**Kick-off memo: tracked firefighting water cannon robot**

County fire services are tendering for a radio-controlled tracked robot that takes a water cannon up to burning tanks and warehouses, so that nobody has to hold a nozzle there. A fire engine's pump feeds it through two hoses. We plan 100 a year.

**Water.** 80 L/s, with up to 1.4 MPa at the inlets. Two DN80 hoses go onto G3 male threads. It must throw 70 m, and change remotely to a fog of at least 100°. The cannon slews 120° to each side and elevates from 30°, which the tender fixes, to 80°.

**Stability.** On level ground it must keep a 10% margin against overturning under its own jet, in every position it can take by remote control.

**Driving.** 1.4 m/s, a 25° slope and a 200 mm step. It drags the last 20 m of both charged hoses, at 5.5 kg/m each. The tender's class is 48 V with 4 kW of drive power, to suit the chargers in the stations. Five hours of mixed work per charge.

**Size and mass.** It travels in a van with a tail lift and must pass site doors: at most 1.8 m long, 950 mm wide with the cannon ahead, and 1.7 m high over everything. At most 450 kg, without hoses and water.

**Surroundings.** IP54, mud, and strong radiant heat near the fire. The operator stands up to 400 m away and needs a live view past the cannon. Station fitters must reach the electrical and drive units without breaking a water joint.

**Money and shop.** Works cost should stay near €28,000. We are a fabricator of special vehicles with two certified welders. Tooling for the whole product may cost about €60,000.

---

**What the jet does to a light machine**

The jet is the real payload. The nozzle's gap is about 1,830 mm². If the waterway leaves 1.15 MPa of the 1.4 there, the reaction is 2 × 1.15 × 1,830 = 4.2 kN. A machine 850 mm wide and of 370 kg, which I take as the light case, would weigh 3.6 kN.

It would tip about the outer edge of the tread bars, 408 mm from the middle. With the jet abeam at 30° and the tilt axis 749 mm up, 3,637 N × 0.749 m = 2,720 N m overturns. Weight and the jet's downward part would resist with 2,620 N m. The factor would be 0.96, so it would fall over.

Ballast alone would have to bring it to about 464 kg for a 10% margin, over the limit. Widening to 950 mm alone would give 1.07. The tender fixes the 30°, so the machine has most of both, though that spends nearly all the door clearance. It is 940 mm wide, on outriggers and final drives 45 mm longer. Piece by piece I estimate 407 kg, and 33 kg of ballast brings it to 440. That gives (4,320 × 0.453 + 2,100 × 0.587) / 2,720 = 1.17. A 3° lean on the springs would leave barely 1.1, so lean and jet reaction are still to be measured. Until then I bar the pose. Further than 48° from dead ahead, the jet must stand at 45° or steeper. The factor is then about 1.5 at the sector's edge and 1.7 abeam. Dead ahead at 30° the tipping line runs under the last road wheels. With the centre of mass midway between the end wheels, that gives (4,320 × 0.51 + 2,100 × 0.77) / 2,720 = 1.4. Comparators on the cannon's own board enforce the bar between controller and motors, wet or dry.

**Bringing the nozzle down**

A straight riser would put the tilt axis at the top pipe, 883 mm up and over the pan axis. Abeam at 30° that would leave a factor of only 0.91. So the water goes up, sideways, and round a half loop that returns 134 mm lower and 134 mm further forward. The jet's line then crosses both axes, and its reaction turns neither.

The loop's centre radius is 95 mm on 88.9 mm pipe, too tight to bend, so it is a cored investment casting in CF8, the cast grade of 304. The other bends are stock elbows. Feed pipe is DN100 (80 L/s through 106 mm is 9 m/s), and the cannon is DN80, at 17 m/s. Larger pipe there would save pressure but make the swivels heavier.

**Two swivels from one pattern**

Pan and tilt share one cast body, so 200 a year come from one die. Each turns on a crossed roller bearing of 45 kN static capacity, against an estimated 16 kN from pressure and jet.

With the reaction on the axes, the motors mainly turn seals and bearings, which I put at about 50 N m, to be tested. A 6 N m gear motor through a 56:1 worm at 46% efficiency gives 6 × 56 × 0.46 = 155 N m, at 6°/s. The worm's lead angle is under 5°, so at rest it holds without a brake, and the stop button freezes a safe pose. Vibration can make such a worm creep, so its hold has to be tested under the jet. The wheel is a stock bronze one, which saves a cutter and a set-up.

**From jet to fog**

A fixed baffle throws a 120° cone. A toothed sleeve drawn back breaks it into fog, and run 25 mm forward turns it into a jet. A 1,000 N actuator moves it at 4 mm/s against one O-ring, two guide strips and the water. That water force needs a test. Barrel, sleeve and baffle are turned 6061, hard-anodised.

**Pulling hoses and climbing**

At the 450 kg limit, a 25° slope takes 1.9 kN, and rolling drag of a tenth adds 0.4. The hoses need 220 kg × 9.81 × 0.6 = 1.3 kN on the level. Each side has a 2 kW motor of 8.8 N m and a 20:1 bevel reducer, giving 167 N m at 95% efficiency. On a 95.5 mm radius that is 1.75 kN a track, 3.5 kN in all. At 160 rpm and 600 mm of track per turn it runs 1.6 m/s.

The hull is 492 mm wide inside. Two motors with brakes laid crosswise, each 220 long, would leave 52 mm for both reducers. They therefore lie lengthwise at the rear, with the 41 kg battery in front as balance.

The sprocket overhangs its outer 6207 bearing by 48.5 mm. With some 4 kN of belt pull, that bearing sees 4 × 132.5 / 84 = 6.3 kN, against roughly 15 kN static. The pull acts 145 mm out from the hull's sides, where 850 mm of width would make it 100, so the sides are S355. The peak of 330 N m puts 62 MPa of shear in the plain 30 mm shaft end. The keyways raise that, so the shaft is 42CrMo4. Its fatigue life, with the belt's bending, is still to be worked out.

**A track that meets a step**

The idler's axle sits 295 mm up, and a roller below it makes the front run slope at about 41° between heights of 65 and 206 mm. A 200 mm edge meets this ramp.

Rigid road wheels would put the load on one or two of them on rubble. Seven trailing arms a side, cut from 15 mm S355, let the wheels rise 41 mm (the first 35 and the last 29). All springs together carry 17 kN to their stops, against 8.5 kN of weight and vertical jet. A sprung slide at the idler takes up the slack.

There are 48 wheels on a machine, 4,800 a year. Turning them in aluminium would swallow labour, so most of the tooling money goes into three moulds for PA6-GF30 wheels with ribs, 3.5 mm walls and 0.75° of draft.

**A hull for two welders**

At 100 a year, pressed panels can't repay their dies. The belly is one folded 4 mm S235 sheet between two laser-cut sides, whose holes locate the tubes and stubs that carry the tracks. Each side frame is bolted on at four points. The front two are ends of tubes that run right across. At the rear the motors are in the way, so stubs there are backed by doublers and by straps from floor to rim.

The ballast is two 10 mm plates, 460 mm square, welded all round under the belly. They leave free the floor that cools the motor drivers, and 160 mm of ground clearance.

The cannon stands on two 40 mm square beams under the deck, not on the 3 mm deck itself. Sponge gaskets squeezed from 3 to 2 mm close the openings.

**Heat, sight and cables**

A head above the cannon wets the machine. Sixteen 2 mm jets pass about 1.7 L/s, some 2% of the flow. The mast camera looks out at 1,319 mm, above the spray head's top at 1,197 mm, yet well under the height limit.

The battery holds 48 V × 105 Ah = 5 kWh, so five hours means an average of 1 kW. At 4 kW the leads carry 83 A, hence 25 mm² cable and a 125 A fuse. The cannon's supply crosses the pan axis in a slack 730 mm loop of torsion cable in a fire sleeve. A slip ring would last longer but costs more and needs its own sealing. The loop is a wearing part.

**Putting it together and getting back in**

Hull, drives, side frames and tracks come first, then electrics in the open hull, deck, pipework and cannon. The pedestal slides on from the front under the cannon, and the battery and its hatch come last. In service the hatch opens on battery and control tray. With the hatch off, the pedestal slides forward and bares two covers over the motor drivers and contactor. A track motor is the bad case: cannon and pipework must be lifted off whole, then the deck, and that side's sprocket and final drive come off too.

**Check against the brief**

Not yet in the model that follows are the jet valve named at the end and a handwheel that pulls off; both hold up the release.

- Flow: 88 L/s calculated at 1.4 MPa, if the waterway loses no more than 0.25; to be tested. Throw: to be tested. G3 inlets: met, two male threads. Strength at 1.4 MPa: to be proof-tested. Fog: 120° by geometry, to be tested.
- Slew: met, 135° each way against 120°. Elevation: 30 to 90° within 48° of ahead. Beyond that it starts at 45°, so the full arc at 30° is missed. Width and ballast give 1.17 there, but the bar stays until lean and reaction are measured.
- Overturning: met by calculation under remote control, with about 1.4 at worst, dead ahead, against 1.1. A lean of 3° on the springs would take that to about 1.3. The handwheel is not barred, so a hand on it can bring the low jet abeam, where 1.17 is left, or barely 1.1 with that lean. It is pinned on as drawn; before release it must be made to pull off, and stay off while water flows.
- Speed: met, 1.6 m/s against 1.4. Slope: met on torque without hoses, 3.5 kN against 2.3; grip to be tested. Dragging both hoses up it would take about 4.4 kN, so the buyer must be asked whether that is wanted. Step and hose drag: to be tested.
- 48 V and 4 kW: met, with two 2 kW motors. Five hours: to be tested.
- Size: met, at most about 1.63 m long with couplings and the idler forward, 940 mm wide and 1,520 mm high over the aerials, against 1.8 m, 950 mm and 1.7 m.
- Mass: not shown. My piece-by-piece estimate is 440 kg with the ballast, against 450, and leaves out the jet valve. It has to be weighed with the valve, the ballast plates then cut to suit and the overturning sums redone.
- IP54, mud, heat and 400 m of radio: to be tested. The camera's height gives the view past the cannon.
- Service without breaking a water joint: met, with the labour noted for track motors.
- Works cost and tooling: not costed; both sums are due before release. Moulded wheels, the shared swivel, stock elbows and worm wheels, and the folded hull serve them.

Two weaknesses remain. At 30° the full jet needs a ground friction of about 0.57 not to push the robot back (0.41 at 45°), so wet steel or mud calls for a steeper jet or less pressure. The main jet is also shut off only at the pump, so a shut-off in the operator's own hand is missed. A full-bore motor valve between the last elbow and the nozzle must throttle and shut it on the operator's command, also at the first sign of a slide, while the cooling spray runs on. Its closing time has to be worked out against water hammer, and its weight against the tilt drive.

design.py (build123d, millimetres) builds the pieces and their assembly, and ends with product, the parts list, where each made piece names the folder of its shop programs. Its other words: bodies: what moves as one, the first standing still; joins: how the copies of a body hold; joints: a tree, each at 0 in the pose drawn; stops: copies that meet at the end of a range; couples: gears, screws, belts and cables; springs: their two ends; order: each copy with the way it comes from, and how far; show: about six seconds of the product at work; bends: pressed aside as the other moves; yearly: how many are made in a year; spec: the ratings, loads, sizes and flows of such a product; drives: what moves each axis; tools: tool points with their payload; harnesses: wires and cables with their ends, holds and runs, cut to length. Part 1 of 5:

FILE: design.py
"""Tracked firefighting robot with an 80 L/s water monitor. The front is -x, the left side -y."""

from math import acos, atan, atan2, copysign, cos, degrees, hypot, pi, radians, sin, sqrt, tan

from build123d import *


LEFT, RIGHT = SIDES = (-1, 1)
BASE = (Align.CENTER, Align.CENTER, Align.MIN)
HANG = (Align.CENTER, Align.CENTER, Align.MAX)
UP, DOWN = (0, 0, 1), (0, 0, -1)
COARSE = {3: 0.5, 4: 0.7, 5: 0.8, 6: 1, 8: 1.25, 10: 1.5, 12: 1.75}
G14, G12, G34, G3 = (13.16, 1.337), (20.96, 1.814), (26.44, 1.814), (87.88, 2.309)  # ISO 228 pipe threads: diameter, pitch

# Hull
HULL_HALF, HULL_T = 250, 4
HULL_FRONT, HULL_REAR, HULL_BOTTOM, HULL_TOP, HULL_TOP_REAR, STERN_TOP = -672, 764, 170, 479, 694, 404
HULL_LINE = [(HULL_FRONT, HULL_TOP), (HULL_FRONT, 214), (-642, HULL_BOTTOM), (720, HULL_BOTTOM), (HULL_REAR, 214), (HULL_REAR, STERN_TOP), (HULL_TOP_REAR, HULL_TOP)]
INSIDE_HALF, FLOOR = HULL_HALF - HULL_T, HULL_BOTTOM + HULL_T
RIM_T, RIM_OPEN_HALF, RIM_OPENINGS = 6, 218, [(-644, -331), (-281, 666)]
DECK_T, DECK_HALF = 3, 252
EDGE_BREAK = 0.3  # the open edges of hull sides, deck, hatch, pedestal, rear cover and nameplate have this chamfer; drawn square
GASKET_T, GASKET_FREE, GASKET_STOP = 2, 3, (8, 14)  # squeezed to its DIN 988 stop rings
DECK_FRONT, DECK_SEAM, DECK_REAR = -678, -306, 698
DECK = HULL_TOP + RIM_T + GASKET_T + DECK_T
EDGE_SCREW_Y = 233
HATCH_SCREWS = [(x, s * EDGE_SCREW_Y) for x in (-630, -372) for s in SIDES] + [(-658, y) for y in (-175, 0, 175)] + [(-319, 0)]
DECK_SCREWS = [(x, s * EDGE_SCREW_Y) for x in (420, 655) for s in SIDES] + [(680, y) for y in (-175, 0, 175)]
PEDESTAL_SCREWS = [(x, s * EDGE_SCREW_Y) for x in (-292, -162, 32, 226, 350) for s in SIDES] + [(-292, y) for y in (-120, 0, 120)]
EDGE_SCREWS = HATCH_SCREWS + DECK_SCREWS + PEDESTAL_SCREWS
BEAM, BEAM_WALL, BEAM_X, BEAM_BOLT_Y = 40, 4, (-50, 200), 90
BEAM_BOLTS = [(x, s * BEAM_BOLT_Y) for x in BEAM_X for s in SIDES]
BOSS_SHANK, BOSS_HEAD, BOSS_RING = 20, 28, (22, 2.5)
OUTRIGGER_D, OUTRIGGER_Z, CROSS_TUBE_X, STUB_X = 40, 255, (-392, -33), (298, 427)
CROSS_TUBE_WALL, TUBE_PLUG_FLANGE, STUB_SPIGOT, DOUBLER_T = 4, 6, 30, 8
STRAP_W, STRAP_T = 70, 8
POST_D, POST_H = 20, 14
RAIL_D, RAIL_Y, RAIL_Z, RAIL_X, RAIL_BEND, CROSS_RAIL_X, CROSS_RAIL_Z = 8, 222, 410, (-400, 600), 10, -340, 380
REAR_PANEL, REAR_PANEL_Z = {"Isolator": (-195, 22.5), "Charging socket": (-125, 24.5)}, 360  # y and hole, well under the hoses
FUSE_HOLDER_Y, FUSE_HOLDER_HOLE = -140, 22.5  # in the sloping plate over them
COVER_Y, COVER_Z, COVER, COVER_OPENING, COVER_T = 60, 317, (318, 152), (276, 104), 3  # opens on the brake releases and the deck's plugs
COVER_STUDS = [(a * 49, b * 64) for a in (-3, -1, 1, 3) for b in SIDES]
TOW_EYE_Y, TOW_EYE_Z, TOW_EYE_T, TOW_EYE_REACH, TOW_EYE_HOLE = 236, 255, 12, 36, 24
BILGE_X, BILGE_THREAD = 690, (10, 1)
BALLAST, BALLAST_X = (460, 460, 10), (-300, 425)  # clear of the bilge plug, and of the floor under the heat spreader
DECK_BOSS_D, DECK_BOSS_H = 12, 16
SERVICE_AT, SERVICE_OPENING, SERVICE_LAP, SERVICE_T = (75, 142), (176, 92), 14, 5  # over each driver, between the beams
SERVICE_STUDS, SERVICE_EARS = [(s * 110, y) for s in SIDES for y in (-12, 46)], (248, 86)

# Pedestal
PEDESTAL_T = 2
PEDESTAL_FRONT, PEDESTAL_REAR, PEDESTAL_HALF = -272, 335, 210
PEDESTAL_FOOT, SKIRT_TOP, PEDESTAL_TOP = DECK + DECK_T, 538, 648
CROWN_FRONT, CROWN_HALF = -105, 85
FLANGE_REAR, FLANGE_HALF, NECK_HOLE = 365, 248, 128
NECK_SLOT, FLANGE_SEAM, BACK_TONGUE_W, CROWN_SCREWS = 120, 325, 160, [(80, s * 71) for s in SIDES]  # the hood slides forward off its back
NAMEPLATE, NAMEPLATE_X = (256, 90, 1), 102
DECK_GLANDS = {"deck": (-200, 150), "stop": (-200, 105), "pressure": (-200, -150)}
HULL_VENT, SLOPE_PANEL = (-200, -40), {"Stop button": (290, 22.5), "Pedestal socket": (20, 16.4)}  # x and hole on the right slope

# Tracks and wheels; places are (x, z)
TRACK_Y, TRACK_W, BELT_T, TREAD_H, TRACK_PITCH = 395, 150, 10, 10, 60
LUG_H, LUG_ROOT, LUG_TIP, LUG_W, LUG_TIP_W = 16, 28, 14, 62, 54
WHEEL_D, ROLLER_D, IDLER_D, SPROCKET_D = 150, 96, 196, 181
STATIONS, STATION_PITCH = 7, 170
IDLER, SPROCKET, APPROACH = (-657, 295), (664, 255), (-528, 116)
ROAD_WHEELS = [(-403 + k * STATION_PITCH, TREAD_H + BELT_T + WHEEL_D / 2) for k in range(STATIONS)]
RETURN_ROLLER_X = (-256, 98, 511)
WHEEL_IN, WHEEL_OUT, WHEEL_HUB_OUT, WHEEL_WEB_OUT, WHEEL_WALL, WHEEL_DRAFT = 33, 70, 60, 58, 3.5, 0.75  # from the track's middle
WHEEL_HOLES, IDLER_HOLES = (6, 20, 88), (6, 26, 116)  # count, diameter, circle
IDLER_COLLAR, IDLER_COLLAR_H = 54, 8
HOLE_RING_H, HOLE_RING_WALL = 16, 2.6  # behind each of the road wheel's holes, where the melt meets again under the load
WHEEL_CORNER = WHEEL_WALL / 2  # inside radius between web, lip and rim
AXLE_D, AXLE_END, WHEEL_BORE, AXLE_FLOAT = 20, 75, 18, 0.25
WHEEL_BEARING, BEARING_SHOULDER = (20, 42, 12), 7  # 6004
BEARING_PRESS, WHEEL_BEARING_PRESS = 0.02, 0.005  # ISO 286 N7 seats; K6 and j5 at the wheels, which leave half of the C3 clearance
HUB_D, HUB_HALF = 48, BEARING_SHOULDER + WHEEL_BEARING[2]

# Side frames and suspension
FRAME_GAP, PLATE_T = 40, 6
PLATE_OUT = FRAME_GAP / 2 + PLATE_T
PIVOTS = [(-540, 173)] + [(-390 + k * STATION_PITCH, 188) for k in range(STATIONS - 1)]
STOP_OFFSET, ARM_TRAVEL = (-42, 25), 14
ARM_CUSHION = 1.5  # degrees beyond it by which a hard blow squeezes the stop sleeve, with the arms still apart
ARM_TRAVELS = [ARM_TRAVEL] * (STATIONS - 1) + [10]  # the last stops 16 short of sprocket and drive housing
ANCHORS = [(-490, 264)] + [(x + 87, 272) for x, _ in PIVOTS[1:-1]] + [(535, 268)]
SPRING_LEANS = [-6] + [7] * (STATIONS - 2) + [-14]  # from upright
SADDLE_TILTS = [4] * (STATIONS - 1) + [0]  # degrees against the arm's swing, which keep the coils apart at the stop
SPRING = dict(wire=7, outer=38, active_coils=7.5, free_length=101, fitted_length=95, grade="EN 10270-2 TDSiCr, 1710 MPa")  # 109 N/mm: 17 kN to the stops, against 8.5 of weight and jet
REAR_SPRING = dict(wire=7.5, outer=38, active_coils=9.5, free_length=126.5, fitted_length=112, grade=SPRING["grade"])  # it holds the last wheel down against the track's rated pull, and off its stop at the peak
COILS = [SPRING] * (STATIONS - 1) + [REAR_SPRING]
SEAT_DROP, SEAT_W, SEAT_SPIGOT, TONGUE_W = 10, 36, 22.5, 17
SPACERS = [(-500, 316), (-447, 254), (-100, 292)]
PIN_D, PIN_PLAY, BUSH_D, BUSH_FLOAT, STOP_SLEEVE_D = 16, 0.12, 20, 0.2, 22
BUSH_COLLAR, PIVOT_SEAL, THRUST_WASHER, GREASE_WAY = 27, (16, 22, 3), (16, 30, 1.5), 3
ARM_T, ARM_EYE, ARM_BOSS, ARM_NECK = 15, 29, 17, 26
ARM_SEAT, ARM_SEAT_D = 14, BUSH_COLLAR + 1  # across the pivot's spot faces, which set the arm's end float whatever the plate is rolled to
SLIDE_H, SLIDE_END, SLIDE_SCREW_X = 24, -498, (-554, -507)
SLIDE_TRAVEL = (-24, 48)  # forward on its spring, which takes up the track's slack; back by hand once the jack screw is run out, until the track's lugs pass over all wheels
SLIDE_HALF, SLIDE_BUSH, SLIDE_BORE, SLIDE_FLOOR, PLUNGER_HEAD, PLUNGER_NOSE = 19.7, (10.2, 14, 7.2), 19.5, -632, 6, 11
TAKE_UP = dict(wire=3.5, outer=19, active_coils=19.5, free_length=123, fitted_length=89, grade="EN 10270-2 TDSiCr, 1910 MPa")  # 720 N, and 210 at the end of its travel
PLUNGER_X = SLIDE_FLOOR + TAKE_UP["fitted_length"]
JACK_X, JACK_SPAN, JACK_H, JACK_SCREW_Z, JACK_BOLT_X, JACK_SCREW_L = -425, (-24, 8), 46, 15, -17, 140
PLATE_EDGE = [(-600, 195), (520, 195), (568, 215), (568, 291), (430, 298), (65, 300), (-160, 312), (-330, 326), (-545, 345), (-592, 330)]
SPANNER_NOTCH = [(-413, 276), (-352, 276), (-326, 350), (-413, 350)]  # for the jack screw and its lock nut
PLATE_WINDOWS = [[(-230, 236), (-166, 236), (-182, 294)], [(-28, 220), (16, 220), (16, 258)], [(234, 240), (280, 240), (280, 286)],
                 [(318, 232), (362, 232), (318, 266)], [(126, 216), (214, 216), (208, 238), (140, 238)]]

# Track drive; distances are from the robot's middle
SPROCKET_T, SPROCKET_TEETH, SPROCKET_BORE, SPROCKET_BOLTS = 20, 10, 55, 78
GAP_FLOOR, GAP_MOUTH = LUG_TIP + 4, LUG_ROOT + 10
SPROCKET_RING_BORE = 120
DRIVE_BEARING, DRIVE_BEARING_AT = (35, 72, 17), (254, 338)  # 6207
DRIVE_SEAL, HOUSING_END, HOUSING_D, HOUSING_PILOT = (35, 52, 7), 367, 90, 85
HOUSING_FLANGE, HOUSING_FLANGE_T, HOUSING_BOLTS = 142, 12, 112
HOUSING_RING, HOUSING_GROOVE = (126, 2.5), (3.6, 2)  # O-ring round the screws; its groove's width and depth
BONDED_SEAL = (8.7, 14, 1)  # under the screws' heads
SHAFT_END_D, SHAFT_IN, SHAFT_SHOULDER, SPROCKET_HUB_END = 30, 170, 369, 435
DRIVE_KEY, DRIVE_KEY_AT, DRIVE_KEY_SUNK, DRIVE_KEYWAY_TOP = (8, 7, 63), (208, 401.5), 4, 18.3  # DIN 6885
REDUCER, MOTOR_D, MOTOR_END = 130, 110, 355

# Pipework
PIPE_Z, FEED_D, FEED_WALL, BASE_BEND_R = 562, 114.3, 4, 102  # DN100, short-radius elbow
PAN_X, WYE_X, WYE_ANGLE, WYE_DROOP = -20, 655, 45, 5
TRUNK_L, BRANCH_D, BRANCH_L = 95, 92, 75
FEED_X = (PAN_X + BASE_BEND_R, WYE_X - TRUNK_L)
INLET_D, INLET_SHOULDER, INLET_END, CHECK_D = 96, 132, 152, 80  # along the branch
FLAP_HINGE, FLAP_OPEN = (35, 116), 50
DRAIN_AT = (72, 0, -35)
SUPPORT_T, SUPPORT_HALF, SUPPORT_WAIST, SADDLE_T, SADDLE_HALF, SADDLE_X, SADDLE_TOP = 6, 110, 80, 8, 66, (92, 200), 552
REST_X = 548
SENSOR_X, SENSOR_L = 265, 42

# Monitor; its own axes are x forward, y to its left
PAN_POSE, TILT_POSE, PAN_RANGE, TILT_TOP = 46, 30, 135, 90
LOW_SECTOR, TILT_ABEAM = 48, 45  # further than this from dead ahead, the jet stays so steep or steeper
OVERRUN = 1  # degrees from the ends of the working ranges to the hard stops
PIPE_D, PIPE_WALL, ELBOW_R = 88.9, 5.5, 76  # DN80 schedule 40, short-radius elbows
PIPE_BORE = PIPE_D - 2 * PIPE_WALL
PAN_WHEEL_Z, TILT_WHEEL_Y, TILT_WORM_RISE = 753, 126, 55
LOOP_R, LOOP_LEAN = 95, 45
SWIVEL_MOUTH, SWIVEL_END, TAIL_TIP = -44, 54, 42  # from the worm wheel's middle
SWIVEL_STEPS = [(140, -14), (132, 14), (122, 32), (106, 44)]  # outside diameters, and where each ends
CHAMBER_BORE, NUT_ROOM, TAIL_COLLAR, SEAL_LAND, SEAL_PLAY, WATERWAY = 120, 110, 100, 86, 0.4, 76
SWIVEL_BEARING, SWIVEL_BEARING_AT = (90, 130, 16), -34  # crossed rollers, 45 kN static against 16 from jet and pressure
RING_NUT, TAIL_NUT, TAIL_NUT_D, TAIL_NUT_AT = (133, 1.5), (90, 1.5), 106, (20, 28)  # they clamp its outer and its inner ring
FELT, FELT_AT = (108, 4), -41.5
SWIVEL_RING, SWIVEL_RING_AT = (85, 3.5), 34
NIPPLE_ANGLE, CAP_ANGLE, CAP_SEAT = 105, 232, 71
STOP_ANGLE, STOP_Z, STOP_SEAT, STOP_BOLT_L, STOP_DOG = 135, 16, 74, 25, (7, 6)  # DIN 561 M10
STOP_LUG, STOP_LUG_R, STOP_COLLAR_D = 360 - 2 * (PAN_RANGE + OVERRUN), 53.5, 96  # the lug takes up what a turn has more than the pan's travel
STOP_ANGLES = STOP_ANGLE, STOP_ANGLE + STOP_LUG + TILT_TOP - TILT_POSE + 2 * OVERRUN
MODULE, WHEEL_TEETH, WHEEL_FACE, WORM_D, WORM_HALF, BACKLASH = 2, 56, 16, 24, 18, 0.2
LEAD_ANGLE = degrees(atan(MODULE / WORM_D))
WORM_LEAD = pi * MODULE / cos(radians(LEAD_ANGLE))
WHEEL_PITCH_D = WHEEL_TEETH * WORM_LEAD / pi
WORM_CENTRE = round((WHEEL_PITCH_D + WORM_D) / 2, 1)
WHEEL_KEY, WHEEL_KEY_AT, WHEEL_KEY_SUNK, WHEEL_KEYWAY_TOP = (6, 6, 32), 1.5, 3.5, 47.8
WORM_BEARING, WORM_BEARING_AT, WORM_END, WORM_FLAT = (12, 32, 10), 48, 90, 4  # 7201
WORM_BOSS, WORM_BOSS_HALF, CAP_SCREWS, WORM_CAP_T = 46, 62, 34, 5
MOTOR_PLATE, MOTOR_PLATE_T, MOTOR_SCREWS = 66, 10, 52
CAP_BORE, CAP_SINK = 25, (10, 5.5)
SHIM = (22, 31.9, 0.5)  # DIN 988, picked to set the worm's end play
HANDWHEEL_D, HANDWHEEL_AT = 160, 165
TOP_Z, LOOP_Y = PAN_WHEEL_Z + SWIVEL_END + ELBOW_R, TILT_WHEEL_Y + SWIVEL_END
TILT_X, TILT_Z = 2 * LOOP_R * sin(radians(LOOP_LEAN)), TOP_Z - 2 * LOOP_R * cos(radians(LOOP_LEAN))
LOOP_PORTS, PORT_HOLE, PORT_H = [(35, 45), (160, -45)], 14, 14  # gauge and drain: degrees round the bend, round the pipe
SPRAY_Y, SPRAY_HOLE, VALVE_Z, VALVE_L, SPRAY_HEAD_Z = 120, 24, 962, 80, 1085
SPRAY_RIM, SPRAY_LIP, SPRAY_ROOF, SPRAY_TOP, SPRAY_CAP_D, SPRAY_SEAM = 80, (50, 86), 97, 112, 70, 22
SPRAY_CONES, SPRAY_POST, SPRAY_JET_Z, SPRAY_COUNT = (20, 48), 24, (89, 83.5), 8  # upper and lower cone, degrees from upright; a ring of jets for each
SPOOL_RING_D, SPOOL_RING_AT, SPOOL_SCREWS = 114, (153, 174), (8, 102, 22.5)  # count, circle, first angle
BAIL_T, BAIL_R, BAIL_BAND, BAIL_RIB, BAIL_X, BAIL_Y, BAIL_RISE = 10, 65, 19, 15, -70, 144, 55
BAIL_PAD_T, BAIL_FOOT, BAIL_BOLT_Y = 20, 120, 48
BOX, BOX_WALL, BOX_TOP, BOX_AT, BOX_PLATE_T = (88, 144, 67), 5, 6, (-17, -120, 879), 4
BOX_STOP = (4.3, 8, GASKET_T)  # the gasket is squeezed to these washers
BOX_POST, BOX_CHAMFER, BOX_PAD, BOX_PAD_AT = 15, 2, (22, 22, 2), (31, 42)
BOX_SCREWS = [(a * 37, b * 65) for a in SIDES for b in SIDES]
BOX_GLANDS = {"supply": (-17, -20), "valve": (-17, 30), "pan": (17, -38), "nozzle": (17, 0), "tilt": (17, 38)}
MONITOR_BOARD, MONITOR_BOARD_HOLES, MONITOR_STANDOFF = (70, 112), [(a * 24, b * 51) for a in SIDES for b in SIDES], 50
STUB_AERIAL, BREATHER, LIGHT_GUIDES = (20, 30), (-36, 52), [(-50, 46), (-22, 46), (50, 46)]  # x, y on the lid; y, z on the front

# Nozzle; distances are along the jet from the tilt axis
SPIGOT_SHOULDER, SPIGOT_END, NOZZLE_THREAD = 118, 135, (100, 2)
SPIDER_AT, SPIDER_T, SPIDER_D, STEM_D, STEM_FLATS, STEM_FLATS_AT = 145, 12, 95, 16, 13, (170, 190)
SPIDER_CLIP = (98.5, 3)  # DIN 472 for a bore of 95: groove, thickness
CLOCK_AT, CLOCK_SLOT = 101, (6.2, 3, 10)  # the barrel's set screw, and its slot in the spigot
BARREL_D, BARREL_START, BARREL_STEP, BARREL_SLIDE_D, BARREL_END, MOUTH_D = 118, 96, 232, 110, 336, 104
SLEEVE_D, SLEEVE_RIM_D, NOZZLE_FACE, SLEEVE_STROKE = 128, 160, 350, 25
FOG_TEETH, FOG_SLOT, FOG_TOOTH_H = 30, 7, 8
BAFFLE_D, BAFFLE_AT, BAFFLE_FACE, FOG_CONE = 76, 300, 348, 120
THROAT_D, THROAT_AT = 62, 320  # 1830 mm2 between its edge and the baffle: 80 L/s at 1.0 MPa
NOZZLE_RING, SLEEVE_RING_AT = (104, 3.5), 316
SPIGOT_RING, SPIGOT_RING_AT, SPIGOT_BORE, SPIGOT_LEAD_IN = (101, 3.5), 113, 107, (105, 109)  # it passes under the set screw's hole untouched, and a cone then squeezes it
GUIDE_BAND, GUIDE_BANDS_AT = (107, 110, 5.6), (260, 325)
ACTUATOR_OUT, ACTUATOR_D, ACTUATOR_SPAN, BARREL_FLAT, SLEEVE_FLAT = 92, 42, (176, 272), 56, 70
ACTUATOR_SCREWS, LUG_AT, LUG_SCREWS = [(-8, 162), (8, 162)], 282, (306, 317)

# Deck fittings
MAST, MAST_D, MAST_WALL, MAST_TOP, MAST_FLANGE_T = (415, 150), 40, 3, 1209, 6
MAST_PAD_X, MAST_PAD_Y, MAST_PAD_T = (300, 510), (20, 210), 6
MAST_FOOT_D, MAST_FOOT_BOLTS, MAST_HEAD_D, MAST_HEAD_BOLTS = 90, 68, 108, 86
DOME_D, DOME_BASE_H, DOME_FOOT, DOME_TILT_Z, DOME_POSE = 135, 56, (112, 5), 122, 15
LAMP_X, LAMP_Y, LAMP_RISE, LAMP_D, LAMP_PIVOT, LAMP_LUG = -594, 155, 56, 100, (52, 20), 50
CAMERA_X, CAMERA_RISE, CAMERA_D, CAMERA_BAND, CAMERA_CLAMP, CAMERA_SWING = -598, 76, 56, (59, 22), 15, 30  # its clamp screws lie under the pivot, in curved slots
LAMP_SCREWS, CAMERA_SCREWS = 30, 30
HATCH_GLANDS, HATCH_CLIPS = [(-546, -95), (-470, 0), (-546, 95)], [(-435, s * 20) for s in SIDES]
AERIAL_X, AERIAL_Y, AERIALS = 545, 165, [(940, 461), (1030, 628)]  # height, loading coil
BEACON = (610, 152)

# Electrics
BATTERY, BATTERY_X, BATTERY_PAD_T, BATTERY_TRAY_T, TIE_ROD_Y, CLAMP_T = (210, 404, 240), -526, 3, 2, 214, 8  # fifteen cells of 130 x 37 x 200, three by five, under the BMS
BATTERY_Z = FLOOR + BATTERY_TRAY_T + BATTERY_PAD_T
BATTERY_TOP = BATTERY_Z + BATTERY[2]
BATTERY_PLUS, BATTERY_MINUS, FUSE_REACH, CHARGE_PORT = (80, -70), (80, 150), 45, (70, -165)  # the poles are further apart than a spanner is long
FUSE_W, BOOT_WALL, BOOT_SPOUT, BOOT_STRETCH = 22, 2.5, 36, 1.2
HANDLE_AT, HANDLE_L, HANDLE_H = (55, 135), 110, 35
TRAY_X, TRAY, TRAY_T, MOUNT_H = -177, (190, 410, 70), 4, 15
TRAY_Z = FLOOR + POST_H + MOUNT_H
TRAY_POSTS = [(a * 65, b * 193) for a in SIDES for b in SIDES]
MAIN_BOARD, MAIN_BOARD_Y, MAIN_STANDOFF, BOARD_T = (140, 110), 120, 10, 1.6
MAIN_BOARD_HOLES = [(a * 65, b * 50) for a in SIDES for b in SIDES]
MODULES = {"Converter": (-140, (110, 74, 34)), "Video transmitter": (-55, (90, 70, 28)), "Data radio": (22, (80, 50, 22))}  # y, size
MODULE_SOCKETS = {"Converter": {"in": ("lead", -40, -20), "out": ("lead", -40, 20)}, "Data radio": {"aerial": ("SMA", -12, -10), "supply": ("M8 4", 26, -10)},
                  "Video transmitter": {"front": ("M12 8", -30, -10), "mast": ("M12 8", 32, 15), "aerial": ("SMA", 32, -20), "supply": ("M8 4", -4, 20)}}
SPREADER_X, SPREADER = 84, (176, 420, 10)
SPREADER_TOP = FLOOR + SPREADER[2]
SPREADER_STUDS = [(x, s * y) for x, y in ((-75, 45), (60, 60)) for s in SIDES]  # the plate goes in one way round only
SPREADER_WASHER = (6.6, 22, 2)
STUD_FLANGE = (13, 2)
DRIVER, DRIVER_Y, CONTACTOR_X, BUSBAR_X = (140, 110, 48), 145, 35, -50

# Sockets on the boards: reference, kind, place, nets from pin 1 on
BOARD_CORNER, AERIAL_SOCKET, CAN, LINE_PAIR = 6, (2, 28.5), ["CAN_H", "CAN_L"], ["RS485_A", "RS485_B"]
MAIN_PLUGS = {"supply": ("J1", "terminal", (-46, -44), ["+24V", "GND"]), "monitor": ("J2", "Micro-Fit", (48, 44), ["MONITOR_24V", "GND", *LINE_PAIR]),
              "left driver": ("J3", "XH", (59, -12), ["RUN", "GND", *CAN]), "right driver": ("J4", "XH", (59, 18), ["RUN", "GND", *CAN]),
              "stop": ("J5", "XH", (24, 44), ["STOP_24V", "RUN"]), "contactor": ("J6", "XH", (59, -34), ["RUN", "COIL", None]),
              "left lamp": ("J7", "Micro-Fit", (-46, 44), ["LAMP_L_24V", "LAMP_L"]), "right lamp": ("J8", "Micro-Fit", (-24, 44), ["LAMP_R_24V", "LAMP_R"]),
              "beacon": ("J9", "Micro-Fit", (0, 44), ["BEACON_24V", "BEACON"]), "video": ("J10", "XH", (-8, -44), ["VIDEO_12V", "GND", "VIDEO_TX", "VIDEO_RX", None]),
              "radio": ("J11", "XH", (26, -44), ["+12V", "GND", "RADIO_TX", "RADIO_RX", None, None]), "pressure": ("J12", "XH", (-61, 16), ["SENSOR_12V", "PRESSURE_IN"])}
MONITOR_PLUGS = {name: (ref, "Micro-Fit", (BOX_GLANDS[name][0], -BOX_GLANDS[name][1]), nets) for name, ref, nets in (
    ("supply", "J1", ["+24V", "GND", *LINE_PAIR]), ("pan", "J2", ["PAN_A", "PAN_B", "+3V3", "GND", "PAN_ANGLE", None]), ("tilt", "J3", ["TILT_A", "TILT_B", "+3V3", "GND", "TILT_ANGLE", None]),
    ("nozzle", "J4", ["NOZZLE_A", "NOZZLE_B"]), ("valve", "J5", ["+24V", "VALVE"]))}


# ---------------------------------------------------------------- ways of drawing

def polar(r, angle):
    return r * cos(radians(angle)), r * sin(radians(angle))


def circle_of(count, diameter, start=0):
    return [polar(diameter / 2, start + 360 * k / count) for k in range(count)]


def square_of(side):
    return [(a * side / 2, b * side / 2) for a in SIDES for b in SIDES]


def frame(origin, z_dir=UP, x_dir=None):
    return Location(Plane(origin, x_dir=x_dir, z_dir=z_dir))


def outline(points, plane=Plane.XY, radius=0):
    """A sketch with straight sides, its corners rounded if a radius is given."""
    area = sum(a[0] * b[1] - a[1] * b[0] for a, b in zip(points, [*points[1:], points[0]]))
    with BuildSketch(plane) as sketch:
        Polygon(*(points if area > 0 else points[::-1]), align=None)
        if radius:
            fillet(sketch.vertices(), radius)
    return sketch.sketch


def half_section(*corners):
    """The section of a turned piece through corners (diameter, z) or (diameter, z, chamfer)."""
    spots, points = [Vector(c[0] / 2, c[1]) for c in corners], []
    for k, corner in enumerate(corners):
        here, near = spots[k], (spots[k - 1], spots[(k + 1) % len(spots)])
        points += [here + (other - here).normalized() * corner[2] for other in near] if len(corner) > 2 else [here]
    return outline([(p.X, p.Y) for p in points], Plane.XZ)


def tangent_angle(a, ra, b, rb):
    """The direction from two wheels' centres to a belt that runs anticlockwise from the first to the second."""
    return degrees(atan2(b[1] - a[1], b[0] - a[0]) - acos((ra - rb) / hypot(b[0] - a[0], b[1] - a[1])))


def link(a, ra, b, rb):
    """A sketch of two round ends joined by their tangents."""
    there, back = tangent_angle(a, ra, b, rb), tangent_angle(b, rb, a, ra)
    corners = [Vector(c) + Vector(polar(r, angle)) for c, r, angle in ((a, ra, there), (b, rb, there), (b, rb, back), (a, ra, back))]
    along = (Vector(b) - Vector(a)).normalized()
    with BuildSketch() as sketch:
        with BuildLine():
            Line(corners[0], corners[1])
            ThreePointArc(corners[1], Vector(b) + along * rb, corners[2])
            Line(corners[2], corners[3])
            ThreePointArc(corners[3], Vector(a) - along * ra, corners[0])
        make_face()
    return sketch.sketch


def flats_of(line, thickness):
    """A folded sheet lies on the left of line (x, z), with inside radii of one thickness. Gives the ends of its flats and the angles of its bends."""
    points = [Vector(x, 0, z) for x, z in line]
    ways = [(b - a).normalized() for a, b in zip(points, points[1:])]
    angles = [degrees(atan2(a.X * b.Z - a.Z * b.X, a.dot(b))) for a, b in zip(ways, ways[1:])]
    setbacks = [0, *((2 if a > 0 else 1) * thickness * tan(radians(abs(a) / 2)) for a in angles), 0]
    return [(points[k] + way * setbacks[k], points[k + 1] - way * setbacks[k + 1]) for k, way in enumerate(ways)], angles


def folded(line, thickness, width):
    """That sheet as a solid. width is one size, or (from y, to y) at each corner of the line."""
    spans = width if isinstance(width, list) else [(-width / 2, width / 2)] * len(line)
    flats, angles = flats_of(line, thickness)
    with BuildPart() as sheet:
        for k, (start, end) in enumerate(flats):
            way, length = (end - start).normalized(), (end - start).length
            normal = Vector(-way.Z, 0, way.X)
            (a, b), (c, d) = spans[k], spans[k + 1]
            extrude(outline([(0, a), (length, c), (length, d), (0, b)], Plane(start, way, normal)), thickness, dir=normal)
            if k < len(angles):
                turn = 1 if angles[k] > 0 else -1
                centre = end + normal * (2 * thickness if turn > 0 else -thickness)
                edge = outline([(c, 0), (d, 0), (d, thickness), (c, thickness)], Plane(end, (0, 1, 0), way))
                revolve(edge, Axis(centre, (0, -turn, 0)), abs(angles[k]))
    return sheet.part


def tapped(at, along, size, length, through=False):
    """A tapped hole; size is a coarse metric diameter, or (diameter, pitch)."""
    d, pitch = size if isinstance(size, tuple) else (size, COARSE[size])
    return dict(at=tuple(at), along=tuple(along), d=round(d - pitch + 0.001, 1) if d < 14 else round(4 * (d - pitch)) / 4, depth=length if through else length + 3 * pitch,
                tap=d, pitch=pitch, tap_depth=length, through=through)


def plain(at, along, d, depth, through=True):
    return dict(at=tuple(at), along=tuple(along), d=d, depth=depth, through=through)


def drill(holes):
    """Cuts holes into the part that is being built; blind ones end in the drill's point."""
    for hole in holes:
        with Locations(frame(hole["at"], hole["along"])):
            Cylinder(hole["d"] / 2, hole["depth"], align=BASE, mode=Mode.SUBTRACT)
            if "tap" in hole:
                Cylinder(hole["tap"] / 2, hole["tap_depth"], align=BASE, mode=Mode.SUBTRACT)
            if not hole["through"]:
                with Locations((0, 0, hole["depth"])):
                    Cone(hole["d"] / 2, 0, 0.3 * hole["d"], align=BASE, mode=Mode.SUBTRACT)


def pierce(places, d):
    """Cuts round holes into the sketch that is being drawn."""
    with Locations(*places):
        Circle(d / 2, mode=Mode.SUBTRACT)


def rod(d, start, end, mode=Mode.ADD):
    """Adds or cuts a cylinder between two points."""
    way = Vector(end) - Vector(start)
    with Locations(frame(start, way)):
        Cylinder(d / 2, way.length, align=BASE, mode=mode)


def block(xs, ys, zs, mode=Mode.ADD):
    """Adds or cuts a box between pairs of coordinates."""
    with Locations((sum(xs) / 2, sum(ys) / 2, sum(zs) / 2)):
        Box(abs(xs[1] - xs[0]), abs(ys[1] - ys[0]), abs(zs[1] - zs[0]), mode=mode)


def panel(xs, half, radius, mode=Mode.ADD):
    """Adds or cuts a round-cornered rectangle, symmetric about the x axis, in the sketch that is being drawn."""
    with Locations((sum(xs) / 2, 0)):
        RectangleRounded(xs[1] - xs[0], 2 * half, radius, mode=mode)


def circles_at(builder, *corners):
    """The edges that corners (diameter, z) of a half section leave on the revolved part."""
    circles = builder.edges().filter_by(GeomType.CIRCLE)
    return [min(circles, key=lambda edge: hypot(edge.radius - d / 2, edge.arc_center.Z - z)) for d, z in corners]


def hexagon(flats, z=0):
    with BuildSketch(Plane.XY.offset(z)) as sketch:
        RegularPolygon(flats / 2, 6, major_radius=False)
    return sketch.sketch


def thread(size, start, end, male=True):
    """A thread's entry; start and end are points, or heights on the z axis."""
    d, pitch = size if isinstance(size, tuple) else (size, COARSE[size])
    start, end = [(0, 0, p) if isinstance(p, (int, float)) else tuple(p) for p in (start, end)]
    return {"male": male, "d": d, "pitch": pitch, "from": start, "to": end}


def threads_in(holes):
    return [thread((h["tap"], h["pitch"]), h["at"], Vector(h["at"]) + Vector(h["along"]) * h["tap_depth"], False) for h in holes if "tap" in h]


# ---------------------------------------------------------------- hull, deck and pedestal

BILGE_HOLE = [tapped((BILGE_X, 0, HULL_BOTTOM), UP, BILGE_THREAD, HULL_T, True)]
COVER_PLACE = frame((HULL_REAR, COVER_Y, COVER_Z), (1, 0, 0), (0, 1, 0))
RIM_HOLES = [tapped((x, y, RIM_T), DOWN, 6, RIM_T, True) for x, y in EDGE_SCREWS]
BRACKET_SCREWS = [(LAMP_X + LAMP_PIVOT[0], a * LAMP_SCREWS / 2 + b * LAMP_Y) for a in SIDES for b in SIDES] + [(CAMERA_X + x, y) for x, y in square_of(CAMERA_SCREWS)]
REST_SCREWS = [(REST_X - 22, s * 30) for s in SIDES]
MAST_BOLTS = [(MAST[0] + x, MAST[1] + y) for x, y in circle_of(4, MAST_FOOT_BOLTS, 45)]
MAST_PAD_HOLES = [tapped((x, y, 0), DOWN, 6, MAST_PAD_T, True) for x, y in MAST_BOLTS]
BEAM_HOLES = [plain((0, s * BEAM_BOLT_Y, BEAM / 2), DOWN, BOSS_SHANK + 0.5, BEAM) for s in SIDES]
OUTRIGGER_HOLE = BOSS_HOLE = [tapped((0, 0, 0), DOWN, 12, 22)]
OUTRIGGER_END = TRACK_Y - PLATE_OUT
POST_HOLE = [tapped((0, 0, POST_H), DOWN, 6, POST_H, True)]
DECK_BOSS_HOLE = [tapped((0, 0, 0), DOWN, 5, 10)]
SERVICE_PLACES = [Pos(SERVICE_AT[0], s * SERVICE_AT[1]) * Rot(0, 0, 90 - 90 * s) for s in SIDES]
FUSE_HOLDER_PLACE = frame(((HULL_REAR + HULL_TOP_REAR) / 2, FUSE_HOLDER_Y, (STERN_TOP + HULL_TOP) / 2), (HULL_TOP - STERN_TOP, 0, HULL_REAR - HULL_TOP_REAR), (0, 1, 0))
PIPE_NOTCH = FEED_D + 6  # the pedestal is only a cowl over the closed deck, and drains here


def on_rear_panel(name):
    return frame((HULL_REAR, REAR_PANEL[name][0], REAR_PANEL_Z), (1, 0, 0), (0, 1, 0))


def on_slope(side, x):
    """A place half way up one of the pedestal's sides."""
    return frame((x, side * (PEDESTAL_HALF + CROWN_HALF) / 2, (SKIRT_TOP + PEDESTAL_TOP) / 2), (0, side * (PEDESTAL_TOP - SKIRT_TOP), PEDESTAL_HALF - CROWN_HALF), (1, 0, 0))


def make_belly():
    with BuildPart() as belly:
        add(folded(HULL_LINE, HULL_T, 2 * INSIDE_HALF))
        for place, d in [(on_rear_panel(name), d) for name, (_, d) in REAR_PANEL.items()] + [(FUSE_HOLDER_PLACE, FUSE_HOLDER_HOLE)]:
            with Locations(place):
                Cylinder(d / 2, 4 * HULL_T, mode=Mode.SUBTRACT)
        with BuildSketch(Plane(COVER_PLACE)):
            RectangleRounded(*COVER_OPENING, 12)
        extrude(amount=-HULL_T, mode=Mode.SUBTRACT)
        drill(BILGE_HOLE)
    return belly.part


def make_ballast_plate():
    """Welded all round under the belly"""
    with BuildPart() as plate:
        with BuildSketch():
            RectangleRounded(*BALLAST[:2], 20)
        extrude(amount=-BALLAST[2])
    return plate.part


def make_rear_cover():
    with BuildPart() as cover:
        with BuildSketch():
            RectangleRounded(*COVER, 12)
            pierce(COVER_STUDS, 7)
        extrude(amount=COVER_T)
    return cover.part


def make_cover_gasket():  # closed-cell sponge, squeezed to the studs' flanges
    with BuildPart() as gasket:
        with BuildSketch():
            RectangleRounded(*COVER, 12)
            RectangleRounded(*COVER_OPENING, 12, mode=Mode.SUBTRACT)
            pierce(COVER_STUDS, GASKET_STOP[1] + 0.4)
        extrude(amount=GASKET_FREE / 2, both=True)
    return gasket.part


def make_tow_eye():
    """For a 2 t shackle; it stands next to the hull's side, which takes its pull"""
    with BuildPart() as eye:
        with BuildSketch():
            add(link((0, 0), 34, (TOW_EYE_REACH, 0), 26))
            split(bisect_by=Plane.YZ)
            pierce([(TOW_EYE_REACH, 0)], TOW_EYE_HOLE)
        extrude(amount=TOW_EYE_T / 2, both=True)
    return eye.part


def make_hull_side():
    with BuildPart() as side:
        with BuildSketch() as plate:
            add(outline(HULL_LINE))
            fillet(plate.vertices().filter_by_position(Axis.Y, 0, HULL_TOP - 1), 2 * HULL_T)
            pierce([(x, OUTRIGGER_Z) for x in CROSS_TUBE_X], OUTRIGGER_D + 0.4)
            pierce([(x, OUTRIGGER_Z) for x in STUB_X], STUB_SPIGOT + 0.4)
            pierce([SPROCKET], HOUSING_PILOT + 0.4)
            with Locations(SPROCKET):
                pierce(circle_of(6, HOUSING_BOLTS), 9)
        extrude(amount=HULL_T / 2, both=True)
    return side.part


def rim_sketch():
    with BuildSketch() as sketch:
        panel((HULL_FRONT, HULL_TOP_REAR), HULL_HALF, 2)
        for opening in RIM_OPENINGS:
            panel(opening, RIM_OPEN_HALF, 8, Mode.SUBTRACT)
        panel((BATTERY_X - 22, BATTERY_X + 22), TIE_ROD_Y + 13, 4, Mode.SUBTRACT)  # passes the battery clamp
    return sketch.sketch


def make_rim():
    with BuildPart() as rim:
        extrude(rim_sketch(), RIM_T)
        drill(RIM_HOLES)
    return rim.part


def make_deck_gasket():  # closed-cell sponge
    with BuildPart() as gasket:
        with BuildSketch():
            add(rim_sketch())
            pierce(EDGE_SCREWS, GASKET_STOP[1] + 0.4)
        extrude(amount=GASKET_FREE / 2, both=True)
    return gasket.part


def make_cross_tube():
    with BuildPart() as tube:
        with BuildSketch():
            Circle(OUTRIGGER_D / 2)
            Circle(OUTRIGGER_D / 2 - CROSS_TUBE_WALL, mode=Mode.SUBTRACT)
        extrude(amount=OUTRIGGER_END - TUBE_PLUG_FLANGE, both=True)
    return tube.part


def make_tube_plug():
    spigot, length = OUTRIGGER_D - 2 * CROSS_TUBE_WALL - 0.4, 35
    with BuildPart() as plug:
        revolve(half_section((0, 0), (OUTRIGGER_D, 0, 1), (OUTRIGGER_D, -TUBE_PLUG_FLANGE), (spigot, -TUBE_PLUG_FLANGE), (spigot, -length, 1), (0, -length)), Axis.Z)
        drill(OUTRIGGER_HOLE)
    return plug.part


def make_outrigger():
    shoulder, end = HULL_HALF + DOUBLER_T - OUTRIGGER_END, INSIDE_HALF - STRAP_T - OUTRIGGER_END
    with BuildPart() as stub:
        revolve(half_section((0, 0), (OUTRIGGER_D, 0, 1), (OUTRIGGER_D, shoulder), (STUB_SPIGOT, shoulder), (STUB_SPIGOT, end, 1), (0, end)), Axis.Z)
        drill(OUTRIGGER_HOLE)
    return stub.part


def make_doubler():
    with BuildPart() as doubler:
        with BuildSketch():
            panel((STUB_X[0] - 55, STUB_X[1] + 55), 55, 20)
            pierce([(x, 0) for x in STUB_X], STUB_SPIGOT + 0.4)
        extrude(amount=DOUBLER_T / 2, both=True)
    return doubler.part


def make_wall_strap():
    """Leads an outrigger's moment to the floor and the rim"""
    with BuildPart() as strap:
        with BuildSketch():
            add(outline([(-STRAP_W / 2, FLOOR + 0.5), (STRAP_W / 2, FLOOR + 0.5), (STRAP_W / 2, HULL_TOP - 0.5), (-STRAP_W / 2, HULL_TOP - 0.5)], radius=4))
            pierce([(0, OUTRIGGER_Z)], STUB_SPIGOT + 0.4)
        extrude(amount=STRAP_T / 2, both=True)
    return strap.part


def make_beam_boss():
    """The monitor's support and the deck are bolted down on it; its thread is blind, and an O-ring lies round its neck"""
    ledge, head = -0.8 * BOSS_RING[1], -RIM_T - GASKET_T
    with BuildPart() as boss:
        revolve(half_section((0, 0), (BOSS_RING[0], 0, 0.3), (BOSS_RING[0], ledge), (BOSS_HEAD, ledge, 0.3), (BOSS_HEAD, head), (BOSS_SHANK, head),
                             (BOSS_SHANK, head - BEAM - 3, 1), (0, head - BEAM - 3)), Axis.Z)
        drill(BOSS_HOLE)
    return boss.part


def make_beam():
    with BuildPart() as beam:
        with BuildSketch(Plane.XZ):
            RectangleRounded(BEAM, BEAM, 6)
            RectangleRounded(BEAM - 2 * BEAM_WALL, BEAM - 2 * BEAM_WALL, 6 - BEAM_WALL, mode=Mode.SUBTRACT)
        extrude(amount=INSIDE_HALF, both=True)
        drill(BEAM_HOLES)
    return beam.part


def make_floor_post():
    with BuildPart() as post:
        revolve(half_section((0, 0), (POST_D, 0, 0.5), (POST_D, POST_H, 0.5), (0, POST_H)), Axis.Z)
        drill(POST_HOLE)
    return post.part


def make_cable_rail():
    leg = INSIDE_HALF - RAIL_Y
    with BuildPart() as rail:
        with BuildLine() as path:
            FilletPolyline((RAIL_X[0], leg), (RAIL_X[0], 0), (RAIL_X[1], 0), (RAIL_X[1], leg), radius=RAIL_BEND)
        with BuildSketch(Plane((RAIL_X[0], leg, 0), z_dir=(0, -1, 0))):
            Circle(RAIL_D / 2)
        sweep(path=path.line)
    return rail.part


def make_cross_rail():
    return make_disc(RAIL_D, 2 * INSIDE_HALF, -INSIDE_HALF)


def make_hatch():
    with BuildPart() as hatch:
        with BuildSketch():
            panel((DECK_FRONT, DECK_SEAM - 0.5), DECK_HALF, 3)
            pierce(HATCH_SCREWS, 7)
            pierce(BRACKET_SCREWS, 5.5)
            pierce(HATCH_GLANDS, 12.4)
        extrude(amount=DECK_T)
    return hatch.part


def make_deck():
    with BuildPart() as deck:
        with BuildSketch():
            panel((DECK_SEAM + 0.5, DECK_REAR), DECK_HALF, 3)
            pierce(DECK_SCREWS + PEDESTAL_SCREWS + MAST_BOLTS, 7)
            pierce(BEAM_BOLTS, 13.5)
            pierce(REST_SCREWS, 5.5)
            pierce([MAST, *DECK_GLANDS.values()], 12.4)
            pierce([HULL_VENT], 24.5)
            pierce([(AERIAL_X, s * AERIAL_Y) for s in SIDES] + [BEACON], 16.4)
            with Locations(*SERVICE_PLACES):
                RectangleRounded(*SERVICE_OPENING, 8, mode=Mode.SUBTRACT)
        extrude(amount=DECK_T)
    return deck.part


def make_deck_boss():
    """Seal-welded all round under a screw's hole, and then tapped blind, so that no water passes"""
    with BuildPart() as boss:
        Cylinder(DECK_BOSS_D / 2, DECK_BOSS_H, align=HANG)
        drill(DECK_BOSS_HOLE)
    return boss.part


def service_sketch(hole):
    length, width = (side + 2 * SERVICE_LAP for side in SERVICE_OPENING)
    with BuildSketch() as sketch:
        RectangleRounded(length, width, 12)
        with Locations((0, (width - SERVICE_EARS[1]) / 2)):
            RectangleRounded(*SERVICE_EARS, 12)
        pierce(SERVICE_STUDS, hole)
    return sketch.sketch


def make_service_cover():  # under the pedestal; opens on a motor driver, the contactor and the busbar
    with BuildPart() as cover:
        extrude(service_sketch(7), SERVICE_T)
    return cover.part


def make_service_gasket():  # closed-cell sponge, squeezed to the studs' flanges
    with BuildPart() as gasket:
        with BuildSketch():
            add(service_sketch(GASKET_STOP[1] + 0.4))
            RectangleRounded(*SERVICE_OPENING, 8, mode=Mode.SUBTRACT)
        extrude(amount=GASKET_FREE / 2, both=True)
    return gasket.part


def make_mast_pad():
    """Stiffens the deck under the mast"""
    with BuildPart() as pad:
        with BuildSketch():
            with Locations((0, sum(MAST_PAD_Y) / 2)):
                panel(MAST_PAD_X, (MAST_PAD_Y[1] - MAST_PAD_Y[0]) / 2, 25)
            pierce([MAST], 30)
        extrude(amount=-MAST_PAD_T)
        drill(MAST_PAD_HOLES)
    return pad.part


def make_pedestal_flange():
    with BuildPart() as flange:
        with BuildSketch():
            panel((DECK_SEAM + 1, FLANGE_SEAM - 0.5), FLANGE_HALF, 3)
            panel((PEDESTAL_FRONT + 12, FLANGE_REAR), PEDESTAL_HALF - 6, 8, Mode.SUBTRACT)
            pierce(PEDESTAL_SCREWS, 7)
        extrude(amount=DECK_T)
    return flange.part


def make_back_foot():
    """One on each side of the feed pipe"""
    with BuildPart() as foot:
        with BuildSketch():
            with Locations((0, (PIPE_NOTCH / 2 + FLANGE_HALF) / 2)):
                panel((FLANGE_SEAM + 0.5, FLANGE_REAR), (FLANGE_HALF - PIPE_NOTCH / 2) / 2, 3)
            pierce(PEDESTAL_SCREWS, 7)
        extrude(amount=DECK_T / 2, both=True)
    return foot.part


HOOD_LINE = [(PEDESTAL_HALF, PEDESTAL_FOOT), (PEDESTAL_HALF, SKIRT_TOP), (CROWN_HALF, PEDESTAL_TOP),
             (-CROWN_HALF, PEDESTAL_TOP), (-PEDESTAL_HALF, SKIRT_TOP), (-PEDESTAL_HALF, PEDESTAL_FOOT)]
NOSE_LINE = [(CROWN_FRONT, PEDESTAL_TOP), (PEDESTAL_FRONT, SKIRT_TOP), (PEDESTAL_FRONT, PEDESTAL_FOOT)]
BACK_LINE = [(PEDESTAL_REAR, PEDESTAL_FOOT), (PEDESTAL_REAR, PEDESTAL_TOP - PEDESTAL_T), (PAN_X + 10, PEDESTAL_TOP - PEDESTAL_T)]
CROWN_HOLES = [((PAN_X, 0), NECK_HOLE)] + [(at, 5.5) for at in CROWN_SCREWS]
HIP_SETBACK = 1.8  # the sheets meet at their inner edges, for a corner weld

def make_pedestal_hood():
    """Crown, side slopes and skirts in one sheet; its y runs to the robot's rear."""
    skirt, crown = (PEDESTAL_FRONT + PEDESTAL_T + 0.5, PEDESTAL_REAR), (CROWN_FRONT + HIP_SETBACK, PEDESTAL_REAR)
    with BuildPart() as hood:
        add(folded(HOOD_LINE, PEDESTAL_T, [skirt, skirt, crown, crown, skirt, skirt]))
        drill([plain((y, x, PEDESTAL_TOP), DOWN, d, PEDESTAL_T) for (x, y), d in CROWN_HOLES])
        block((-NECK_SLOT / 2, NECK_SLOT / 2), (PAN_X, PEDESTAL_REAR), (PEDESTAL_TOP - PEDESTAL_T, PEDESTAL_TOP), Mode.SUBTRACT)
        for x, d in SLOPE_PANEL.values():
            with Locations(Rot(0, 0, 90) * on_slope(RIGHT, x)):
                Cylinder(d / 2, 4 * PEDESTAL_T, mode=Mode.SUBTRACT)
    return hood.part


def make_pedestal_front():
    skirt, crown = PEDESTAL_HALF - PEDESTAL_T - 0.5, CROWN_HALF - HIP_SETBACK
    with BuildPart() as front:
        add(folded(NOSE_LINE, PEDESTAL_T, [(-crown, crown), (-skirt, skirt), (-skirt, skirt)]))
    return front.part


def make_pedestal_back():
    """It stands inside the hood, and its tongue closes the crown's slot from below"""
    with BuildPart() as back:
        add(folded(BACK_LINE, PEDESTAL_T, BACK_TONGUE_W))
        with BuildSketch(Plane.YZ.offset(PEDESTAL_REAR)):
            add(outline([(PEDESTAL_HALF, HULL_TOP), *HOOD_LINE[1:-1], (-PEDESTAL_HALF, HULL_TOP)]))
            offset(amount=-PEDESTAL_T - 0.3, kind=Kind.INTERSECTION)
            with Locations((0, PEDESTAL_FOOT)):
                Rectangle(2 * PEDESTAL_HALF, PEDESTAL_TOP - 4 * PEDESTAL_T - PEDESTAL_FOOT, align=(Align.CENTER, Align.MIN), mode=Mode.INTERSECT)
        extrude(amount=-PEDESTAL_T)
        with BuildSketch(Plane.YZ.offset(PEDESTAL_REAR)):
            add(link((0, PIPE_Z), PIPE_NOTCH / 2, (0, HULL_TOP), PIPE_NOTCH / 2))
        extrude(amount=-PEDESTAL_T, mode=Mode.SUBTRACT)
        drill([plain((*at, PEDESTAL_TOP), DOWN, d, 2 * PEDESTAL_T) for at, d in CROWN_HOLES])
    return back.part


def make_nameplate():
    with BuildPart() as plate:
        with BuildSketch():
            RectangleRounded(*NAMEPLATE[:2], 3)
        extrude(amount=NAMEPLATE[2])
    return plate.part


# ---------------------------------------------------------------- tracks, wheels and suspension

TRACK_WHEELS = [(SPROCKET, SPROCKET_D / 2), (IDLER, IDLER_D / 2), (APPROACH, ROLLER_D / 2), (ROAD_WHEELS[0], WHEEL_D / 2), (ROAD_WHEELS[-1], WHEEL_D / 2)]
LEAVES = [tangent_angle(*a, *b) for a, b in zip(TRACK_WHEELS, TRACK_WHEELS[1:] + TRACK_WHEELS[:1])]
WRAPS = [(LEAVES[k] - LEAVES[k - 1]) % 360 for k in range(len(LEAVES))]
RETURN_ROLLERS = [(x, IDLER[1] + ((IDLER_D - ROLLER_D) / 2 - (x - IDLER[0]) * cos(radians(LEAVES[0]))) / sin(radians(LEAVES[0]))) for x in RETURN_ROLLER_X]
STOPS = [(x + STOP_OFFSET[0], z + STOP_OFFSET[1]) for x, z in PIVOTS]
BUSH_END = FRAME_GAP / 2 - THRUST_WASHER[2] - BUSH_FLOAT
PIVOT_SEAL_AT = BUSH_END - PIVOT_SEAL[2] - 0.3
JACK_BOLT, JACK_BLOCK_SCREWS = (JACK_X + JACK_BOLT_X, IDLER[1]), [(JACK_X, IDLER[1] + s * JACK_SCREW_Z) for s in SIDES]


def track_line(out):
    """The closed line that lies so far outside the track's inner face."""
    with BuildLine() as line:
        for k, (centre, r) in enumerate(TRACK_WHEELS):
            ahead, ahead_r = TRACK_WHEELS[(k + 1) % len(TRACK_WHEELS)]
            arc = [Vector(centre) + Vector(polar(r + out, LEAVES[k] - WRAPS[k] * part)) for part in (1, 0.5, 0)]
            ThreePointArc(*arc)
            Line(arc[2], Vector(ahead) + Vector(polar(ahead_r + out, LEAVES[k])))
    return line.wire()


def lug_places():
    """Even steps round the cord line; x points out of the track."""
    stretches = []
    for k, (centre, r) in enumerate(TRACK_WHEELS):
        ahead, ahead_r = TRACK_WHEELS[(k + 1) % len(TRACK_WHEELS)]
        stretches.append((radians(WRAPS[k]) * (r + BELT_T / 2), sqrt((Vector(ahead) - Vector(centre)).length ** 2 - (r - ahead_r) ** 2)))
    length = sum(map(sum, stretches))
    count, places = round(length / TRACK_PITCH), []
    first = radians((360 / SPROCKET_TEETH - LEAVES[-1]) % 360) * (SPROCKET_D + BELT_T) / 2  # in a gap of the sprocket
    for n in range(count):
        run, k = (first + n * length / count) % length, 0
        while run > sum(stretches[k]):
            run, k = run - sum(stretches[k]), k + 1
        (centre, r), arc = TRACK_WHEELS[k], stretches[k][0]
        places.append(Pos(*centre) * Rot(0, 0, LEAVES[k] - WRAPS[k] * max(1 - run / arc, 0)) * Pos(r + BELT_T / 2, max(run - arc, 0)))
    return places


def make_track():
    """A stock belt on aramid cords, with cross bars outside and a row of drive lugs inside."""
    face, sunk = BELT_T / 2, 2
    with BuildPart() as bar:
        for root, crest in (((20, TRACK_W - 4), (10, TRACK_W - 34)), ((32, 52), (22, 36))):
            for height, size in ((face - sunk, root), (face + TREAD_H, crest)):
                with BuildSketch(Plane.YZ.offset(height)):
                    Rectangle(*size)
            loft(ruled=True)
    with BuildPart() as lug:
        for height, size in ((sunk - face, (LUG_ROOT, LUG_W)), (-face - LUG_H, (LUG_TIP, LUG_TIP_W))):
            with BuildSketch(Plane.YZ.offset(height)):
                Rectangle(*size)
        loft(ruled=True)
    with BuildPart() as track:
        extrude(Face(track_line(BELT_T), [track_line(0)]), TRACK_W / 2, both=True)
        with Locations(*lug_places()):
            add([bar.part, lug.part])
        split(bisect_by=Plane.ZX)  # flat on the ground
    return track.part


def moulded_wheel(d, holes=None, taper=0):
    """One of a pair: a rim, a sunk web and a hub, with ribs on the hidden side. The bore has a taper until it is reamed."""
    lean, wall = 2 * tan(radians(WHEEL_DRAFT)), WHEEL_WALL
    back, hub, lip, start = WHEEL_WEB_OUT - wall, WHEEL_BORE + 7, d - 22, HUB_HALF + AXLE_FLOAT
    rim_at = lambda z: d - lean * (z - (WHEEL_IN + WHEEL_OUT) / 2)
    trough = [(lip + 7, WHEEL_OUT - wall), (rim_at(WHEEL_OUT - wall) - 2 * wall, WHEEL_OUT - wall)]
    knee, heel, root = (lip - 2, WHEEL_WEB_OUT), (lip + 5, back), back + 2
    ring = HOLE_RING_H if d == WHEEL_D else 0
    gusset = ((holes[1] + holes[2] + HOLE_RING_WALL) / 2, back - ring + 1, 1.06) if ring else (d / 2 - 19, back + 0.45, 1.28)
    with BuildPart() as wheel:
        revolve(half_section((WHEEL_BORE - taper / 4, start, 0.5), (hub, start), (hub + lean * (back - start), back, 1), heel, *trough,
                             (rim_at(WHEEL_IN) - 2 * wall, WHEEL_IN), (rim_at(WHEEL_IN), WHEEL_IN), (rim_at(WHEEL_OUT), WHEEL_OUT, 2),
                             (lip + 2, WHEEL_OUT), knee, (hub + 4, WHEEL_WEB_OUT), (hub + 2, WHEEL_HUB_OUT), (WHEEL_BORE - taper, WHEEL_HUB_OUT)), Axis.Z)
        fillet(circles_at(wheel, knee, *trough), WHEEL_CORNER)
        fillet(circles_at(wheel, heel), WHEEL_CORNER + wall)
        for angle in range(30, 390, 30 if holes else 60):  # full ribs between the holes, gussets beyond them
            rib = Plane((0, 0, 0), x_dir=(*polar(1, angle + 90), 0), z_dir=(*polar(1, angle), 0))
            section = lambda r, edge, half: outline([(-half, edge), (half, edge), (1.3, root), (-1.3, root)], rib.offset(r))
            inner = section(WHEEL_BORE / 2 + 2, WHEEL_IN + 2, 1) if angle % 60 else section(*gusset)
            loft([inner, section(d / 2 - 2, WHEEL_IN + 2, 1)], ruled=True)
            extrude(outline([(-1.3, root), (1.3, root), (1.5, WHEEL_OUT - 3), (-1.5, WHEEL_OUT - 3)], rib.offset(lip / 2 + 1)), (d - lip) / 2 - 3)
        if d == IDLER_D:
            crest = WHEEL_WEB_OUT + IDLER_COLLAR_H
            revolve(half_section((IDLER_COLLAR - 5, WHEEL_WEB_OUT), (IDLER_COLLAR, WHEEL_WEB_OUT), (IDLER_COLLAR - 0.5, crest), (IDLER_COLLAR - 4.5, crest)), Axis.Z)
        if holes:
            with Locations(*circle_of(holes[0], holes[2])):
                with Locations((0, 0, back)):
                    Cone(holes[1] / 2, holes[1] / 2 + 0.2, wall, align=BASE, mode=Mode.SUBTRACT)
                if ring:
                    with Locations((0, 0, back - ring)):
                        Cone((holes[1] - lean * ring) / 2 + HOLE_RING_WALL, holes[1] / 2 + HOLE_RING_WALL, ring, align=BASE)
                        Cone((holes[1] + lean * ring) / 2, holes[1] / 2, ring, align=BASE, mode=Mode.SUBTRACT)
    return wheel.part


def make_road_wheel():
    return moulded_wheel(WHEEL_D, WHEEL_HOLES)


def make_roller():
    return moulded_wheel(ROLLER_D)


def make_idler():
    return moulded_wheel(IDLER_D, IDLER_HOLES)


AXLE_THREADS = [thread(12, s * AXLE_END, s * (WHEEL_HUB_OUT + 3)) for s in SIDES]


def make_axle():
    """j5 in the bearings, whose spacer carries the push from one inner ring to the other; the wheels are pressed on, and their nuts seat on the steel."""
    seat, shoulder = WHEEL_BORE + 0.1, HUB_HALF + AXLE_FLOAT
    end = [(AXLE_D + WHEEL_BEARING_PRESS, shoulder, 0.3), (seat, shoulder), (seat, WHEEL_HUB_OUT, 0.8), (9.5, WHEEL_HUB_OUT), (9.5, WHEEL_HUB_OUT + 3), (12, WHEEL_HUB_OUT + 3), (12, AXLE_END, 1.2), (0, AXLE_END)]
    with BuildPart() as axle:
        revolve(half_section(*[(d, -z, *edge) for d, z, *edge in reversed(end)], *end), Axis.Z)
    return axle.part


def bearing_seats(half):
    """The corners of a bore with a wheel bearing's seat at each end."""
    seat, shoulder = WHEEL_BEARING[1] - WHEEL_BEARING_PRESS, WHEEL_BEARING[1] - 5
    return [(seat, half, 0.5), (seat, BEARING_SHOULDER), (shoulder, BEARING_SHOULDER), (shoulder, -BEARING_SHOULDER), (seat, -BEARING_SHOULDER), (seat, -half, 0.5)]
